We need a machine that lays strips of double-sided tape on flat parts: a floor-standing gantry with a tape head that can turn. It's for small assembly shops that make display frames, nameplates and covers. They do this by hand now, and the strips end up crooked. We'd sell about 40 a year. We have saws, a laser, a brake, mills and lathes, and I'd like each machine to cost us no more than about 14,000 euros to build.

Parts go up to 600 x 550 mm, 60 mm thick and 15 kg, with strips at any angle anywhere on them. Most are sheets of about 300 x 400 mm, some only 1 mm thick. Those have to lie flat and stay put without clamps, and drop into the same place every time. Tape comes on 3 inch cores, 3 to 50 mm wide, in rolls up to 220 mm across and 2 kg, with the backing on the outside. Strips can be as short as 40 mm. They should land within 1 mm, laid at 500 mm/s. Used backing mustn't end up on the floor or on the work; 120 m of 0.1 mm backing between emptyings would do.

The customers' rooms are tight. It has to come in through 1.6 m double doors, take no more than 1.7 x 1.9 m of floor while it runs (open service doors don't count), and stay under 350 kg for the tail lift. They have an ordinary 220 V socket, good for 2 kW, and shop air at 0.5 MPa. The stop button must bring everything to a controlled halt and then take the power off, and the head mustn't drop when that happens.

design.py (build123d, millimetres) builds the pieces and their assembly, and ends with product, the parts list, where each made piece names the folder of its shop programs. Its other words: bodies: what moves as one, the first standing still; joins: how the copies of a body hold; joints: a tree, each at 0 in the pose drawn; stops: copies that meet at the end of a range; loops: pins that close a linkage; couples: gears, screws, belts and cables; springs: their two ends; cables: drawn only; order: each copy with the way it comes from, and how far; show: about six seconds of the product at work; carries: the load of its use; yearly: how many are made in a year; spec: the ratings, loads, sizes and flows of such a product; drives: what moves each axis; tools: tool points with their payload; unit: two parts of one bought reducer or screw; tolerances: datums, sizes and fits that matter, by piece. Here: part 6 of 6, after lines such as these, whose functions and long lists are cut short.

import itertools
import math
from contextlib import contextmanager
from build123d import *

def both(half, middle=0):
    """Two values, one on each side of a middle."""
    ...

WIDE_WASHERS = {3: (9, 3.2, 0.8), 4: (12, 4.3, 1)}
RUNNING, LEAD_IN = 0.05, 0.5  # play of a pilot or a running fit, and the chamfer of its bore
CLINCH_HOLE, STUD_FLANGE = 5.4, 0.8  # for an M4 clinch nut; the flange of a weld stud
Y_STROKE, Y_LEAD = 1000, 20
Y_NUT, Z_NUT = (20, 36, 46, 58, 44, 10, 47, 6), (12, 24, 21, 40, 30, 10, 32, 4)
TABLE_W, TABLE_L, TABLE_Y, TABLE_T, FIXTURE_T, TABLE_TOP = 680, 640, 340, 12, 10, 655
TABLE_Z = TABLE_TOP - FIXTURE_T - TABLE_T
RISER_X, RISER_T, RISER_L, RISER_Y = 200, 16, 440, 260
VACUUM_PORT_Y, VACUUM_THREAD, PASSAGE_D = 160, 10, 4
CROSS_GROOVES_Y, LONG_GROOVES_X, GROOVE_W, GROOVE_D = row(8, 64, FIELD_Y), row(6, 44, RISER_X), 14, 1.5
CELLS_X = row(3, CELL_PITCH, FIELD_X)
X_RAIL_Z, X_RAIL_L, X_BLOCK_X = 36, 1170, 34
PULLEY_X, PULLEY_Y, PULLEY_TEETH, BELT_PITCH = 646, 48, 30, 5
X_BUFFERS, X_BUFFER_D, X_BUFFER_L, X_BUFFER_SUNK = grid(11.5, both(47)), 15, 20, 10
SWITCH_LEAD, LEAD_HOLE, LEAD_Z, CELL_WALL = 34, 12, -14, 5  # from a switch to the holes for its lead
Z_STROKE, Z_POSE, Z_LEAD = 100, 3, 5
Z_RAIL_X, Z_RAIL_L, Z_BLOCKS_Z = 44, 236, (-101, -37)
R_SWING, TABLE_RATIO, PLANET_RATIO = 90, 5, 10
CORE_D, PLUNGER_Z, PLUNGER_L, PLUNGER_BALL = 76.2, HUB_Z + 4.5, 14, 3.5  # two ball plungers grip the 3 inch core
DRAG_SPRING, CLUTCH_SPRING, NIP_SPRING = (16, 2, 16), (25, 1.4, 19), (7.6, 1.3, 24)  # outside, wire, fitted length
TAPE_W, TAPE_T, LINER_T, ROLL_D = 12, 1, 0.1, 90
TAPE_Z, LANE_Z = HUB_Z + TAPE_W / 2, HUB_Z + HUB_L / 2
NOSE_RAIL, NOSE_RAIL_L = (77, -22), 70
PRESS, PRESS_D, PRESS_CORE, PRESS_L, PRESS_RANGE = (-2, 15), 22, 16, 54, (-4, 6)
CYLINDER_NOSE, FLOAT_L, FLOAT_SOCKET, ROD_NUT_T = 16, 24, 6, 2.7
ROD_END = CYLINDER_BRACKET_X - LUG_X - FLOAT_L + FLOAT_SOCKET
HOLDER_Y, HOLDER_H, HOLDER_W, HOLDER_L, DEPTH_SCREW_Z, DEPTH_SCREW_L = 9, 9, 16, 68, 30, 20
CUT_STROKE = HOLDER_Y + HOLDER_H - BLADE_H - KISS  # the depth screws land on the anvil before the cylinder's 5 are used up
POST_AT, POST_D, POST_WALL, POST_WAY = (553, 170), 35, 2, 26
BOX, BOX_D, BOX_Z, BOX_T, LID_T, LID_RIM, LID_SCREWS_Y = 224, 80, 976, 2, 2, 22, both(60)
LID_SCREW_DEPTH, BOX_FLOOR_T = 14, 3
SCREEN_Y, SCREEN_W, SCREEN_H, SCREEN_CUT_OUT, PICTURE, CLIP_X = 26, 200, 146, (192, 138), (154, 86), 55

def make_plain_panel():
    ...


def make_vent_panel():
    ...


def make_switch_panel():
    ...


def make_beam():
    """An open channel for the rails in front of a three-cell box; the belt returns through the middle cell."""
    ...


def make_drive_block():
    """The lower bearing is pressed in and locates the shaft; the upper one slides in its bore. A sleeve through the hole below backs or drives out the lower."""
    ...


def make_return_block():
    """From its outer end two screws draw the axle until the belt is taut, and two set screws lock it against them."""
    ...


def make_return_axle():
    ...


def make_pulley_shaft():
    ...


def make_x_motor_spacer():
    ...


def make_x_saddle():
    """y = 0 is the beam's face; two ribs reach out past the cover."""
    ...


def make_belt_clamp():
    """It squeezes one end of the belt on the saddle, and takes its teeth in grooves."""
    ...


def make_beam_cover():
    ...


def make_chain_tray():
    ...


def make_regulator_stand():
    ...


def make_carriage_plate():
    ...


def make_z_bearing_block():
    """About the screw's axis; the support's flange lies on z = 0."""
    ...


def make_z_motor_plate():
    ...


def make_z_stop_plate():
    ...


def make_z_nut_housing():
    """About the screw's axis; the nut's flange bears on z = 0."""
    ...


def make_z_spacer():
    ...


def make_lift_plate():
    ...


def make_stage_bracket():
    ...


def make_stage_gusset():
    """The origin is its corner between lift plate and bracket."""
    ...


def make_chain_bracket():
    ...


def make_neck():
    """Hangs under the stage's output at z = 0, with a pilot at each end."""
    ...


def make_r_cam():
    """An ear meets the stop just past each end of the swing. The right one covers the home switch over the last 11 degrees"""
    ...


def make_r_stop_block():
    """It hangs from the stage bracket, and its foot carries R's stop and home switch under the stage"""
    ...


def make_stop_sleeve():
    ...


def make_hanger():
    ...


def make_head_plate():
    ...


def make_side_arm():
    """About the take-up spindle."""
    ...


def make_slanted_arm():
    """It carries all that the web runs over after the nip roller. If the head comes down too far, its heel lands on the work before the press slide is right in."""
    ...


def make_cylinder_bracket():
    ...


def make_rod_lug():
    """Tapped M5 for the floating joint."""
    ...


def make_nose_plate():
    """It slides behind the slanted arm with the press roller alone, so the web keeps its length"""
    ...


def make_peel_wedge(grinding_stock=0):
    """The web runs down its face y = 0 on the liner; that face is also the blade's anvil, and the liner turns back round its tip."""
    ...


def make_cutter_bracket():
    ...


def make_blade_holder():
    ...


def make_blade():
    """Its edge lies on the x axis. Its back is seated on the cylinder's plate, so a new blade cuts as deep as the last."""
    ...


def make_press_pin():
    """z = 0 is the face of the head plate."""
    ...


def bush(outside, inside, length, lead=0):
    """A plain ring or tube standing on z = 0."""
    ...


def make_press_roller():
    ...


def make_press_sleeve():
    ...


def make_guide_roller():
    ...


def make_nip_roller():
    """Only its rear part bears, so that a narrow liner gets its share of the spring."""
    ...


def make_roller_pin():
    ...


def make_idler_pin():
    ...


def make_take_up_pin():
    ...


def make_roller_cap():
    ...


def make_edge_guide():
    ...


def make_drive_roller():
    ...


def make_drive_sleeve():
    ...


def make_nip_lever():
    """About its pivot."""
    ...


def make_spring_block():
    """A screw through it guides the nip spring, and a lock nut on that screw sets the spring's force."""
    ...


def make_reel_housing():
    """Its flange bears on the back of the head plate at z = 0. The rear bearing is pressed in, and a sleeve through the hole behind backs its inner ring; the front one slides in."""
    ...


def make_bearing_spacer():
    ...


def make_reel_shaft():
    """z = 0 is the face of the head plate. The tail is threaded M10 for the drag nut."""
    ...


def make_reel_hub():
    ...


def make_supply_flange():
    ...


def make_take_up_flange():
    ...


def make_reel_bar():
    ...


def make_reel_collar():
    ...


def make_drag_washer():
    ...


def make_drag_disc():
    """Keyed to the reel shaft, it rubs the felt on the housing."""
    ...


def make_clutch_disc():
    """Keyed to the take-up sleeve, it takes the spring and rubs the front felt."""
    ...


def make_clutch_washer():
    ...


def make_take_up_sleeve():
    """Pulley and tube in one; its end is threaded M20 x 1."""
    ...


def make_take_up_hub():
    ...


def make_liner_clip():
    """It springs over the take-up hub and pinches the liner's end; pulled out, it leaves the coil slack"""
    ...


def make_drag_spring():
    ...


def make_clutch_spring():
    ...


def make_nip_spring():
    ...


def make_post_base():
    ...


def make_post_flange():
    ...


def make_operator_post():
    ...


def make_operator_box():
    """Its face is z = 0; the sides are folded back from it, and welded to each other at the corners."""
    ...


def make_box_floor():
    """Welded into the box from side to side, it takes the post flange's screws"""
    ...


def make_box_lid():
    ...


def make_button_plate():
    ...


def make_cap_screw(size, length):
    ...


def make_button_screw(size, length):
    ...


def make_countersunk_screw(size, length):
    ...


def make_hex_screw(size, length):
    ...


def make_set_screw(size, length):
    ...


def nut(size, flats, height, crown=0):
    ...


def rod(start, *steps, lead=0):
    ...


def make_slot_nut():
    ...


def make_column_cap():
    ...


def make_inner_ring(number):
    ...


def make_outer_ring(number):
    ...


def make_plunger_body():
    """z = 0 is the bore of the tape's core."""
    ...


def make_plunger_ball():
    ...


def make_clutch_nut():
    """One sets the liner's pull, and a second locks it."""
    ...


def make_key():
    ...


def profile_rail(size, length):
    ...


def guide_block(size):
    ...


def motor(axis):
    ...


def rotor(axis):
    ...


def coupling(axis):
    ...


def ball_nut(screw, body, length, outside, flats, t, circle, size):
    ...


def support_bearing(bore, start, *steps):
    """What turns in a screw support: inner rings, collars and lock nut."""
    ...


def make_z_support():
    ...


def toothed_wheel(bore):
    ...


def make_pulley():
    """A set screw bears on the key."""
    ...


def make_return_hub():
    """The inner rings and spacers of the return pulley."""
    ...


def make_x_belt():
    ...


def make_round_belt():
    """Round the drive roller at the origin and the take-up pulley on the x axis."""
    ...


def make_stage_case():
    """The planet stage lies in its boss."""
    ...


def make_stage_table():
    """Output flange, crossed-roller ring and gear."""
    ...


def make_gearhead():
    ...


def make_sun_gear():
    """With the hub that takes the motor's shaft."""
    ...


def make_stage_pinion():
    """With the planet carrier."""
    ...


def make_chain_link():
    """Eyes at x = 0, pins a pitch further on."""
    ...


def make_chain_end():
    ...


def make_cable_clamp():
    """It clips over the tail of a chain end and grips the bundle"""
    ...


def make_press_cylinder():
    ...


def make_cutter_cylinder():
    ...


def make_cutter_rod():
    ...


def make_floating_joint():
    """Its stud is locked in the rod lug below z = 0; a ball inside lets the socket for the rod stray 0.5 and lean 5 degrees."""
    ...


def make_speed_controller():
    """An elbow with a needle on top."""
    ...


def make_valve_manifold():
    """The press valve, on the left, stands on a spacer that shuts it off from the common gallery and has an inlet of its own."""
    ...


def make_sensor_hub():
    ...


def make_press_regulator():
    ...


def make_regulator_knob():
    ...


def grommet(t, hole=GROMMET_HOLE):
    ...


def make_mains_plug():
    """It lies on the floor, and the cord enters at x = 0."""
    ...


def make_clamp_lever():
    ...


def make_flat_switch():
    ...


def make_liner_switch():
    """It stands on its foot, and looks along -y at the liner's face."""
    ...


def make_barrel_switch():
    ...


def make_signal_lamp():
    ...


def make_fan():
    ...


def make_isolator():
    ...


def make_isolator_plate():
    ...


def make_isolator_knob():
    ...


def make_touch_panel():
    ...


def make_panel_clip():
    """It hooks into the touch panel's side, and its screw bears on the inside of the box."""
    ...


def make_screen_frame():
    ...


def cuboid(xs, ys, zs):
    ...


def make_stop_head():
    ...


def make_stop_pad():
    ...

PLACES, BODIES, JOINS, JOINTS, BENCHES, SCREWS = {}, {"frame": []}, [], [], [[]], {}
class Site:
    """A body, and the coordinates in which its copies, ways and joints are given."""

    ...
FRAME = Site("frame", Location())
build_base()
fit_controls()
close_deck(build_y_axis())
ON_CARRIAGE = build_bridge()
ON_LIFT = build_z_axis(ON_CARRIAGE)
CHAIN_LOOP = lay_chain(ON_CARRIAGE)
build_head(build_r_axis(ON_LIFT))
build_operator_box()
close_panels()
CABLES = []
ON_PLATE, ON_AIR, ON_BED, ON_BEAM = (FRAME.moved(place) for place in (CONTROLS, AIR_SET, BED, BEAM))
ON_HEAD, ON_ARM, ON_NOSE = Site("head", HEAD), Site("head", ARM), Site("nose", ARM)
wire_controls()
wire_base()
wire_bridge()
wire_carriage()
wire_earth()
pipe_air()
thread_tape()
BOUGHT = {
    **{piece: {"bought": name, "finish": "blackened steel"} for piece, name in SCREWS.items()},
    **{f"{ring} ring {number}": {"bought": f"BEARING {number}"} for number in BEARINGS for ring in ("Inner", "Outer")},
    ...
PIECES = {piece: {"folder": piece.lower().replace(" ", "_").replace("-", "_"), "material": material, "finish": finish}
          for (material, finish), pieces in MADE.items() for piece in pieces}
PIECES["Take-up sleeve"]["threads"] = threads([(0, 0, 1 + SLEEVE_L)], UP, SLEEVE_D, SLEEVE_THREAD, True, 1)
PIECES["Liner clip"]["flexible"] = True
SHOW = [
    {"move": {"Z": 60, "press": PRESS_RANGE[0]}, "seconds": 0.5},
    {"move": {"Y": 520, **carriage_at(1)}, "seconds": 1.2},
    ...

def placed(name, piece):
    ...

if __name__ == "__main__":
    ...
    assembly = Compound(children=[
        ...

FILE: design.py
        *placed("Slot nut", make_slot_nut()),  # Slot nut
        *placed("Beam", make_beam()),  # Beam
        *placed("Lead grommet", grommet(CELL_WALL, LEAD_HOLE)),  # Lead grommet
        *placed("Flat switch", make_flat_switch()),  # Flat switch
        *placed("X rail", profile_rail(15, X_RAIL_L)),  # X rail
        *placed("X block", guide_block(15)),  # X block
        *placed("Drive block", make_drive_block()),  # Drive block
        *placed("Inner ring 6001", make_inner_ring("6001")),  # Inner ring 6001
        *placed("Outer ring 6001", make_outer_ring("6001")),  # Outer ring 6001
        *placed("Pulley", make_pulley()),  # Pulley
        *placed("Pulley shaft", make_pulley_shaft()),  # Pulley shaft
        *placed("Key", make_key()),  # Key
        *placed("Inner ring 6002", make_inner_ring("6002")),  # Inner ring 6002
        *placed("Outer ring 6002", make_outer_ring("6002")),  # Outer ring 6002
        *placed("X coupling", coupling("X")),  # X coupling
        *placed("Stop pad", make_stop_pad()),  # Stop pad
        *placed("X motor spacer", make_x_motor_spacer()),  # X motor spacer
        *placed("X rotor", rotor("X")),  # X rotor
        *placed("X motor", motor("X")),  # X motor
        *placed("Return block", make_return_block()),  # Return block
        *placed("X buffer", rod(-9, (4, 0), (X_BUFFER_D, X_BUFFER_L), lead=0.4)),  # X buffer
        *placed("Return axle", make_return_axle()),  # Return axle
        *placed("Return hub", make_return_hub()),  # Return hub
        *placed("Return pulley", toothed_wheel(17.1)),  # Return pulley
        *placed("Belt clamp", make_belt_clamp()),  # Belt clamp
        *placed("X belt", make_x_belt()),  # X belt
        *placed("X saddle", make_x_saddle()),  # X saddle
        *placed("Beam cover", make_beam_cover()),  # Beam cover
        *placed("Column cap", make_column_cap()),  # Column cap
        *placed("Chain tray", make_chain_tray()),  # Chain tray
        *placed("Signal lamp", make_signal_lamp()),  # Signal lamp
        *placed("Lamp lens", rod(0, (50, 26), (49, 27), (50, 53), (49, 54), (50, 82), lead=3)),  # Lamp lens
        *placed("Regulator stand", make_regulator_stand()),  # Regulator stand
        *placed("Press regulator", make_press_regulator()),  # Press regulator
        *placed("Regulator nut", nut(16, 20, 7)),  # Regulator nut
        *placed("Regulator knob", make_regulator_knob()),  # Regulator knob
        *placed("Carriage plate", make_carriage_plate()),  # Carriage plate
        *placed("Z bearing block", make_z_bearing_block()),  # Z bearing block
        *placed("Z rail", profile_rail(15, Z_RAIL_L)),  # Z rail
        *placed("Z block", guide_block(15)),  # Z block
        *placed("Z support bearing", support_bearing(10, -17, (16.6, -12.95), (25.9, 4.95), (16.6, 11), (18, 18))),  # Z support bearing
        *placed("Z support", make_z_support()),  # Z support
        *placed("Z ball screw", rod(-174, (Z_NUT[0], -17), (10, 20), (8, 36), lead=0.5)),  # Z ball screw
        *placed("Z ball nut", ball_nut(*Z_NUT)),  # Z ball nut
        *placed("Z nut housing", make_z_nut_housing()),  # Z nut housing
        *placed("Z coupling", coupling("Z")),  # Z coupling
        *placed("Z motor plate", make_z_motor_plate()),  # Z motor plate
        *placed("Z stop plate", make_z_stop_plate()),  # Z stop plate
        *placed("Z switch", make_barrel_switch()),  # Z switch
        *placed("Z rotor", rotor("Z")),  # Z rotor
        *placed("Z motor", motor("Z")),  # Z motor
        *placed("Z spacer", make_z_spacer()),  # Z spacer
        *placed("Lift plate", make_lift_plate()),  # Lift plate
        *placed("Stage gusset", make_stage_gusset()),  # Stage gusset
        *placed("Chain bracket", make_chain_bracket()),  # Chain bracket
        *placed("Valve manifold", make_valve_manifold()),  # Valve manifold
        *placed("Sensor hub", make_sensor_hub()),  # Sensor hub
        *placed("Chain end", make_chain_end()),  # Chain end
        *placed("Cable clamp", make_cable_clamp()),  # Cable clamp
        *placed("Chain link", make_chain_link()),  # Chain link
        *placed("Stage bracket", make_stage_bracket()),  # Stage bracket
        *placed("Stage case", make_stage_case()),  # Stage case
        *placed("Stage table", make_stage_table()),  # Stage table
        *placed("Stage pinion", make_stage_pinion()),  # Stage pinion
        *placed("Gearhead", make_gearhead()),  # Gearhead
        *placed("Sun gear", make_sun_gear()),  # Sun gear
        *placed("R rotor", rotor("R")),  # R rotor
        *placed("R motor", motor("R")),  # R motor
        *placed("R stop block", make_r_stop_block()),  # R stop block
        *placed("Stop sleeve", make_stop_sleeve()),  # Stop sleeve
        *placed("R cam", make_r_cam()),  # R cam
        *placed("Neck", make_neck()),  # Neck
        *placed("Head plate", make_head_plate()),  # Head plate
        *placed("Hanger", make_hanger()),  # Hanger
        *placed("Slanted arm", make_slanted_arm()),  # Slanted arm
        *placed("Nose rail", profile_rail(12, NOSE_RAIL_L)),  # Nose rail
        *placed("Nose block", guide_block(12)),  # Nose block
        *placed("Nose plate", make_nose_plate()),  # Nose plate
        *placed("Press pin", make_press_pin()),  # Press pin

        *placed("Peel wedge", make_peel_wedge()),  # Peel wedge
        *placed("Rod lug", make_rod_lug()),  # Rod lug
        *placed("Roller pin", make_roller_pin()),  # Roller pin
        *placed("Cutter cylinder", make_cutter_cylinder()),  # Cutter cylinder
        *placed("Cutter rod", make_cutter_rod()),  # Cutter rod
        *placed("Cutter bracket", make_cutter_bracket()),  # Cutter bracket
        *placed("Blade holder", make_blade_holder()),  # Blade holder
        *placed("Depth screw", make_set_screw(4, DEPTH_SCREW_L)),  # Depth screw
        *placed("Depth nut", nut(4, 7, 2.2)),  # Depth nut
        *placed("Speed controller", make_speed_controller()),  # Speed controller
        *placed("Blade", make_blade()),  # Blade
        *placed("Wide washer M4", bush(*WIDE_WASHERS[4])),  # Wide washer M4
        *placed("Press roller", make_press_roller()),  # Press roller
        *placed("Inner ring 686", make_inner_ring("686")),  # Inner ring 686
        *placed("Outer ring 686", make_outer_ring("686")),  # Outer ring 686
        *placed("Press sleeve", make_press_sleeve()),  # Press sleeve
        *placed("Wide washer M3", bush(*WIDE_WASHERS[3])),  # Wide washer M3
        *placed("Guide roller", make_guide_roller()),  # Guide roller
        *placed("Inner ring 688", make_inner_ring("688")),  # Inner ring 688
        *placed("Outer ring 688", make_outer_ring("688")),  # Outer ring 688
        *placed("Edge guide", make_edge_guide()),  # Edge guide
        *placed("Roller cap", make_roller_cap()),  # Roller cap
        *placed("Cylinder bracket", make_cylinder_bracket()),  # Cylinder bracket
        *placed("Press cylinder", make_press_cylinder()),  # Press cylinder
        *placed("Press rod", rod(-34, (15.9, -26), (5, ROD_END))),  # Press rod
        *placed("Cylinder nut", nut(10, 16, 5)),  # Cylinder nut
        *placed("Rod nut", nut(5, 8, ROD_NUT_T)),  # Rod nut
        *placed("Floating joint", make_floating_joint()),  # Floating joint
        *placed("Feed rotor", rotor("feed")),  # Feed rotor
        *placed("Feed motor", motor("feed")),  # Feed motor
        *placed("Drive roller", make_drive_roller()),  # Drive roller
        *placed("Drive sleeve", make_drive_sleeve()),  # Drive sleeve
        *placed("Side arm", make_side_arm()),  # Side arm
        *placed("Take-up pin", make_take_up_pin()),  # Take-up pin
        *placed("Take-up sleeve", make_take_up_sleeve()),  # Take-up sleeve
        *placed("Round belt", make_round_belt()),  # Round belt
        *placed("Liner switch", make_liner_switch()),  # Liner switch
        *placed("Clutch washer", make_clutch_washer()),  # Clutch washer
        *placed("Take-up hub", make_take_up_hub()),  # Take-up hub
        *placed("Take-up flange", make_take_up_flange()),  # Take-up flange
        *placed("Clutch spring", make_clutch_spring()),  # Clutch spring
        *placed("Clutch nut", make_clutch_nut()),  # Clutch nut
        *placed("Clutch disc", make_clutch_disc()),  # Clutch disc
        *placed("Liner clip", make_liner_clip()),  # Liner clip
        *placed("Idler pin", make_idler_pin()),  # Idler pin
        *placed("Stop pin", rod(0, (5, 24), lead=0.5)),  # Stop pin
        *placed("Nip lever", make_nip_lever()),  # Nip lever
        *placed("Nip roller", make_nip_roller()),  # Nip roller
        *placed("Shoulder screw", rod(-9, (6, 0), (8 - RUNNING, 12), (13, 17.5), lead=0.5)),  # Shoulder screw
        *placed("Nip spring", make_nip_spring()),  # Nip spring
        *placed("Spring block", make_spring_block()),  # Spring block
        *placed("Spring screw", make_hex_screw(4, 30)),  # Spring screw
        *placed("Lock nut M4", nut(4, 7, 3.2, 1.8)),  # Lock nut M4
        *placed("Washer M4", bush(9, 4.3, 0.8)),  # Washer M4
        *placed("Reel housing", make_reel_housing()),  # Reel housing
        *placed("Bearing spacer", make_bearing_spacer()),  # Bearing spacer
        *placed("Reel shaft", make_reel_shaft()),  # Reel shaft
        *placed("Drag washer", make_drag_washer()),  # Drag washer
        *placed("Drag disc", make_drag_disc()),  # Drag disc
        *placed("Drag spring", make_drag_spring()),  # Drag spring
        *placed("Washer M10", bush(20, 10.5, 2)),  # Washer M10
        *placed("Lock nut M10", nut(10, 16, 8.4, 3)),  # Lock nut M10
        *placed("Reel hub", make_reel_hub()),  # Reel hub
        *placed("Supply flange", make_supply_flange()),  # Supply flange
        *placed("Wave washer", bush(9, 4.3, 0.5)),  # Wave washer
        *placed("Plunger body", make_plunger_body()),  # Plunger body
        *placed("Plunger ball", make_plunger_ball()),  # Plunger ball
        *placed("Tape roll", bush(ROLL_D, CORE_D, TAPE_W)),  # Tape roll
        *placed("Reel bar", make_reel_bar()),  # Reel bar
        *placed("Reel collar", make_reel_collar()),  # Reel collar
        *placed("Clamp lever", make_clamp_lever()),  # Clamp lever
        *placed("Post base", make_post_base()),  # Post base
        *placed("Post flange", make_post_flange()),  # Post flange
        *placed("Operator post", make_operator_post()),  # Operator post
        *placed("Operator box", make_operator_box()),  # Operator box
        *placed("Box floor", make_box_floor()),  # Box floor
        *placed("Box grommet", grommet(BOX_T + BOX_FLOOR_T, POST_WAY)),  # Box grommet
        *placed("Touch panel", make_touch_panel()),  # Touch panel
        *placed("Screen frame", make_screen_frame()),  # Screen frame
        *placed("Screen", cuboid(both(PICTURE[0] / 2), both(PICTURE[1] / 2), (5, 6))),  # Screen
        *placed("Panel clip", make_panel_clip()),  # Panel clip
        *placed("Button plate", make_button_plate()),  # Button plate
        *placed("Start button", rod(-45, (20, -16), (22, 0), (29, 8), lead=1)),  # Start button
        *placed("Start head", rod(0, (22, 4), lead=0.8)),  # Start head
        *placed("Button nut", nut(22, 27, 5)),  # Button nut
        *placed("Stop button", rod(-45, (20, -16), (22, 0), (29, 8), lead=1)),  # Stop button
        *placed("Stop head", make_stop_head()),  # Stop head
        *placed("Box lid", make_box_lid()),  # Box lid
        *placed("Switch panel", make_switch_panel()),  # Switch panel
        *placed("Stud", rod(0, (4, 35))),  # Stud
        *placed("Weld stud", rod(-STUD_FLANGE, (6.5, 0), (5, 10))),  # Weld stud
        *placed("Fan", make_fan()),  # Fan
        *placed("Nut M4", nut(4, 7, 3.2)),  # Nut M4
        *placed("Isolator", make_isolator()),  # Isolator
        *placed("Isolator plate", make_isolator_plate()),  # Isolator plate
        *placed("Isolator knob", make_isolator_knob()),  # Isolator knob
        *placed("Vent panel", make_vent_panel()),  # Vent panel
        *placed("Plain panel", make_plain_panel()),  # Plain panel
        *placed("Mains plug", make_mains_plug()),  # Mains plug
        *placed("Button screw M3x8", make_button_screw(3, 8)),  # Button screw M3x8
        *placed("Button screw M3x10", make_button_screw(3, 10)),  # Button screw M3x10
        *placed("Button screw M4x8", make_button_screw(4, 8)),  # Button screw M4x8
        *placed("Button screw M4x10", make_button_screw(4, 10)),  # Button screw M4x10
        *placed("Button screw M4x16", make_button_screw(4, 16)),  # Button screw M4x16
        *placed("Button screw M4x20", make_button_screw(4, 20)),  # Button screw M4x20
        *placed("Button screw M5x10", make_button_screw(5, 10)),  # Button screw M5x10
        *placed("Button screw M5x12", make_button_screw(5, 12)),  # Button screw M5x12
        *placed("Button screw M5x16", make_button_screw(5, 16)),  # Button screw M5x16
        *placed("Cap screw M3x10", make_cap_screw(3, 10)),  # Cap screw M3x10
        *placed("Cap screw M3x12", make_cap_screw(3, 12)),  # Cap screw M3x12
        *placed("Cap screw M3x16", make_cap_screw(3, 16)),  # Cap screw M3x16
        *placed("Cap screw M3x25", make_cap_screw(3, 25)),  # Cap screw M3x25
        *placed("Cap screw M4x10", make_cap_screw(4, 10)),  # Cap screw M4x10
        *placed("Cap screw M4x12", make_cap_screw(4, 12)),  # Cap screw M4x12
        *placed("Cap screw M4x16", make_cap_screw(4, 16)),  # Cap screw M4x16
        *placed("Cap screw M4x20", make_cap_screw(4, 20)),  # Cap screw M4x20
        *placed("Cap screw M4x35", make_cap_screw(4, 35)),  # Cap screw M4x35
        *placed("Cap screw M5x16", make_cap_screw(5, 16)),  # Cap screw M5x16
        *placed("Cap screw M5x20", make_cap_screw(5, 20)),  # Cap screw M5x20
        *placed("Cap screw M5x25", make_cap_screw(5, 25)),  # Cap screw M5x25
        *placed("Cap screw M5x30", make_cap_screw(5, 30)),  # Cap screw M5x30
        *placed("Cap screw M5x35", make_cap_screw(5, 35)),  # Cap screw M5x35
        *placed("Cap screw M5x50", make_cap_screw(5, 50)),  # Cap screw M5x50
        *placed("Cap screw M6x12", make_cap_screw(6, 12)),  # Cap screw M6x12
        *placed("Cap screw M6x16", make_cap_screw(6, 16)),  # Cap screw M6x16
        *placed("Cap screw M6x20", make_cap_screw(6, 20)),  # Cap screw M6x20
        *placed("Cap screw M6x25", make_cap_screw(6, 25)),  # Cap screw M6x25
        *placed("Cap screw M6x30", make_cap_screw(6, 30)),  # Cap screw M6x30
        *placed("Cap screw M6x40", make_cap_screw(6, 40)),  # Cap screw M6x40
        *placed("Cap screw M6x110", make_cap_screw(6, 110)),  # Cap screw M6x110
        *placed("Cap screw M8x30", make_cap_screw(8, 30)),  # Cap screw M8x30
        *placed("Cap screw M8x35", make_cap_screw(8, 35)),  # Cap screw M8x35
        *placed("Cap screw M8x70", make_cap_screw(8, 70)),  # Cap screw M8x70
        *placed("Cap screw M8x100", make_cap_screw(8, 100)),  # Cap screw M8x100
        *placed("Countersunk screw M3x8", make_countersunk_screw(3, 8)),  # Countersunk screw M3x8
        *placed("Countersunk screw M8x20", make_countersunk_screw(8, 20)),  # Countersunk screw M8x20
        *placed("Set screw M3x6", make_set_screw(3, 6)),  # Set screw M3x6
        *placed("Set screw M4x6", make_set_screw(4, 6)),  # Set screw M4x6
        *placed("Set screw M4x8", make_set_screw(4, 8)),  # Set screw M4x8
        *placed("Set screw M4x10", make_set_screw(4, 10)),  # Set screw M4x10
        *placed("Set screw M5x20", make_set_screw(5, 20)),  # Set screw M5x20
        *placed("Set screw M6x8", make_set_screw(6, 8)),  # Set screw M6x8
    ])

product = {
    "name": "Gantry rotary-head tape applicator",
    "yearly": 40,
    "pieces": {**PIECES, **BOUGHT},
    "bodies": BODIES,
    "joins": JOINS,
    "joints": JOINTS,  # in the last 140 of X to the right the controller keeps R under 50, where the take-up would meet the column
    "stops": [{"joint": "cut", "at": CUT_STROKE, "between": ["Depth screw-1", "Peel wedge-1"]}],
    "loops": [CHAIN_LOOP],
    "couples": [
        {"follows": "Y screw", "drive": "Y", "ratio": -360 / Y_LEAD, "between": ["Y ball screw-1", "Y ball nut-1"], "unit": True},
        {"follows": "X pulley", "drive": "X", "ratio": 360 / (PULLEY_TEETH * BELT_PITCH), "between": ["Pulley-1", "Belt clamp-1"], "belt": "X belt-1"},
        {"follows": "X return pulley", "drive": "X pulley", "between": ["Return pulley-1", "Pulley-1"], "belt": "X belt-1"},
        {"follows": "Z screw", "drive": "Z", "ratio": -360 / Z_LEAD, "between": ["Z ball screw-1", "Z ball nut-1"], "unit": True},
        {"follows": "R pinion", "drive": "R", "ratio": -TABLE_RATIO, "between": ["Stage pinion-1", "Stage table-1"], "unit": True},
        {"follows": "R rotor", "drive": "R pinion", "ratio": PLANET_RATIO, "between": ["Sun gear-1", "Stage pinion-1"], "unit": True},
        {"follows": "take-up", "drive": "feed", "between": ["Take-up sleeve-1", "Drive roller-1"], "belt": "Round belt-1"},
    ],
    "springs": [{"copy": f"{name}-1", "from": [first, Site(first, PLACES[name][0]).point(0, 0, 0)], "to": [second, Site(second, PLACES[name][0]).point(0, 0, sizes[2])]}
                for name, first, second, sizes in (("Nip spring", "nip lever", "head", NIP_SPRING), ("Drag spring", "supply reel", "supply reel", DRAG_SPRING),
                                                   ("Clutch spring", "take-up", "take-up", CLUTCH_SPRING))],
    "drives": [
        {"joint": "Y", "by": ["Y motor-1", "Y rotor-1"], "rated": 670, "peak": 2000, "speed": 500},
        {"joint": "X", "by": ["X motor-1", "X rotor-1"], "rated": 220, "peak": 330, "speed": 500},
        {"joint": "Z", "by": ["Z motor-1", "Z rotor-1"], "rated": 720, "peak": 2100, "speed": 150, "brake": True},
        {"joint": "R", "by": ["R motor-1", "R rotor-1"], "rated": 12, "peak": 36, "speed": 180},
        {"joint": "feed", "by": ["Feed motor-1", "Feed rotor-1"], "rated": 0.8, "peak": 1.2, "speed": 1920},
        {"joint": "press", "by": ["Press cylinder-1", "Press rod-1"], "rated": 90, "peak": 100, "speed": 100},
        {"joint": "cut", "by": ["Cutter cylinder-1", "Cutter rod-1"], "rated": 360, "peak": 402, "speed": 200},
    ],
    "tools": [{"on": "Press sleeve-1", "at": ON_ARM.point(*PRESS, TAPE_Z), "payload_kg": 2},
              {"on": "Fixture plate-1", "at": [0, TABLE_Y, TABLE_TOP], "payload_kg": 15}],
    "carries": [{"on": ["Fixture plate-1"], "newtons": 150}],
    # Supply rails
    #   220 V AC, 10 A: plug, 3 x 1.5 mm2 cord, isolator, breaker D10, mains filter.
    #   Earth: the cord's core ends on the earth bar. From there a wire each goes to filter, power supply, the Y, Z, R and X drives
    #   and a stud of the control plate; from three more studs a wire each goes to switch panel, frame and carriage.
    #   220 V AC switched, 8 A: two contactors in series feed the Y, Z, R and X drives, each by a 2 x 1 mm2 cable.
    #   24 V DC, 5 A: the power supply feeds the terminal strip, and this the PLC (with touch panel, switches and lamp),
    #   the fan and the safety relay.
    #   24 V DC switched, 3 A: the safety relay feeds the feed drive and the interface board (1 A).
    # Motors, each with an encoder cable to its drive and a power cable, whose fourth core earths it
    #   Y (14 A peak, 4 x 1.5 mm2) through the rear grommet; X (6 A) up the left column;
    #   Z (6 A), R (4 A) and feed (4 A) through the chain in 4 x 0.75 mm2, feed on through the stage's bore.
    #   Z brake (0.3 A): the Z drive's own brake output works the board's channel "brake", whose cable runs through the chain;
    #   so the brake closes whenever that drive trips or is switched off.
    # Inputs of the PLC
    #   Three Y switches and three X switches, a lead each. Z home, R home, liner switch and the reed switches of cutter and press
    #   plug into the sensor hub, whose cable runs through the chain; the press's stops Z when the roller is pushed in 3.
    #   Ready and alarm of all five drives, in their control cables. The vacuum switch, without which no cycle runs,
    #   by its own lead across the tunnel.
    #   Start button and touch panel through the post.
    # Outputs
    #   Press and cutter valves: board output "valves", through the chain. Ejector: board output "vacuum". Lamp: PLC.
    #   Fan: terminal strip.
    # Stop circuit (stop category 1)
    #   Both contacts of the stop button go through the post to the safety relay. At once it opens the quick-stop input of the Y, Z,
    #   R and X drives, which brake, and tells the PLC. After 0.2 s it drops both contactors, the dump valve and the switched 24 V,
    #   so that all five motors lose power and the Z brake closes. It resets only if the mirror contacts of both contactors have closed.
    # Air, 0.5 MPa: inlet, filter regulator, dump valve; from there ejector and table, the manifold's gallery for the cutter valve,
    #   and the press regulator, which feeds the press valve through its supply spacer. Both cylinders are metered out.
    "cables": CABLES,
    "order": BENCHES[0],
    "show": SHOW,
    "tolerances": {"together": [["Column foot", "Bridge pad"]]},
    "spec": {"grams": 287000, "volts": 220, "watts": 2000,
             "flows": [{"of": "air", "bar": 0.6, "bore": 3, "in": [CELLS_X[0], TABLE_Y + CROSS_GROOVES_Y[0], TABLE_Z + TABLE_T - PASSAGE_D / 2],
                        "out": [RISER_X, TABLE_Y + VACUUM_PORT_Y, TABLE_Z - 12]}]},
}
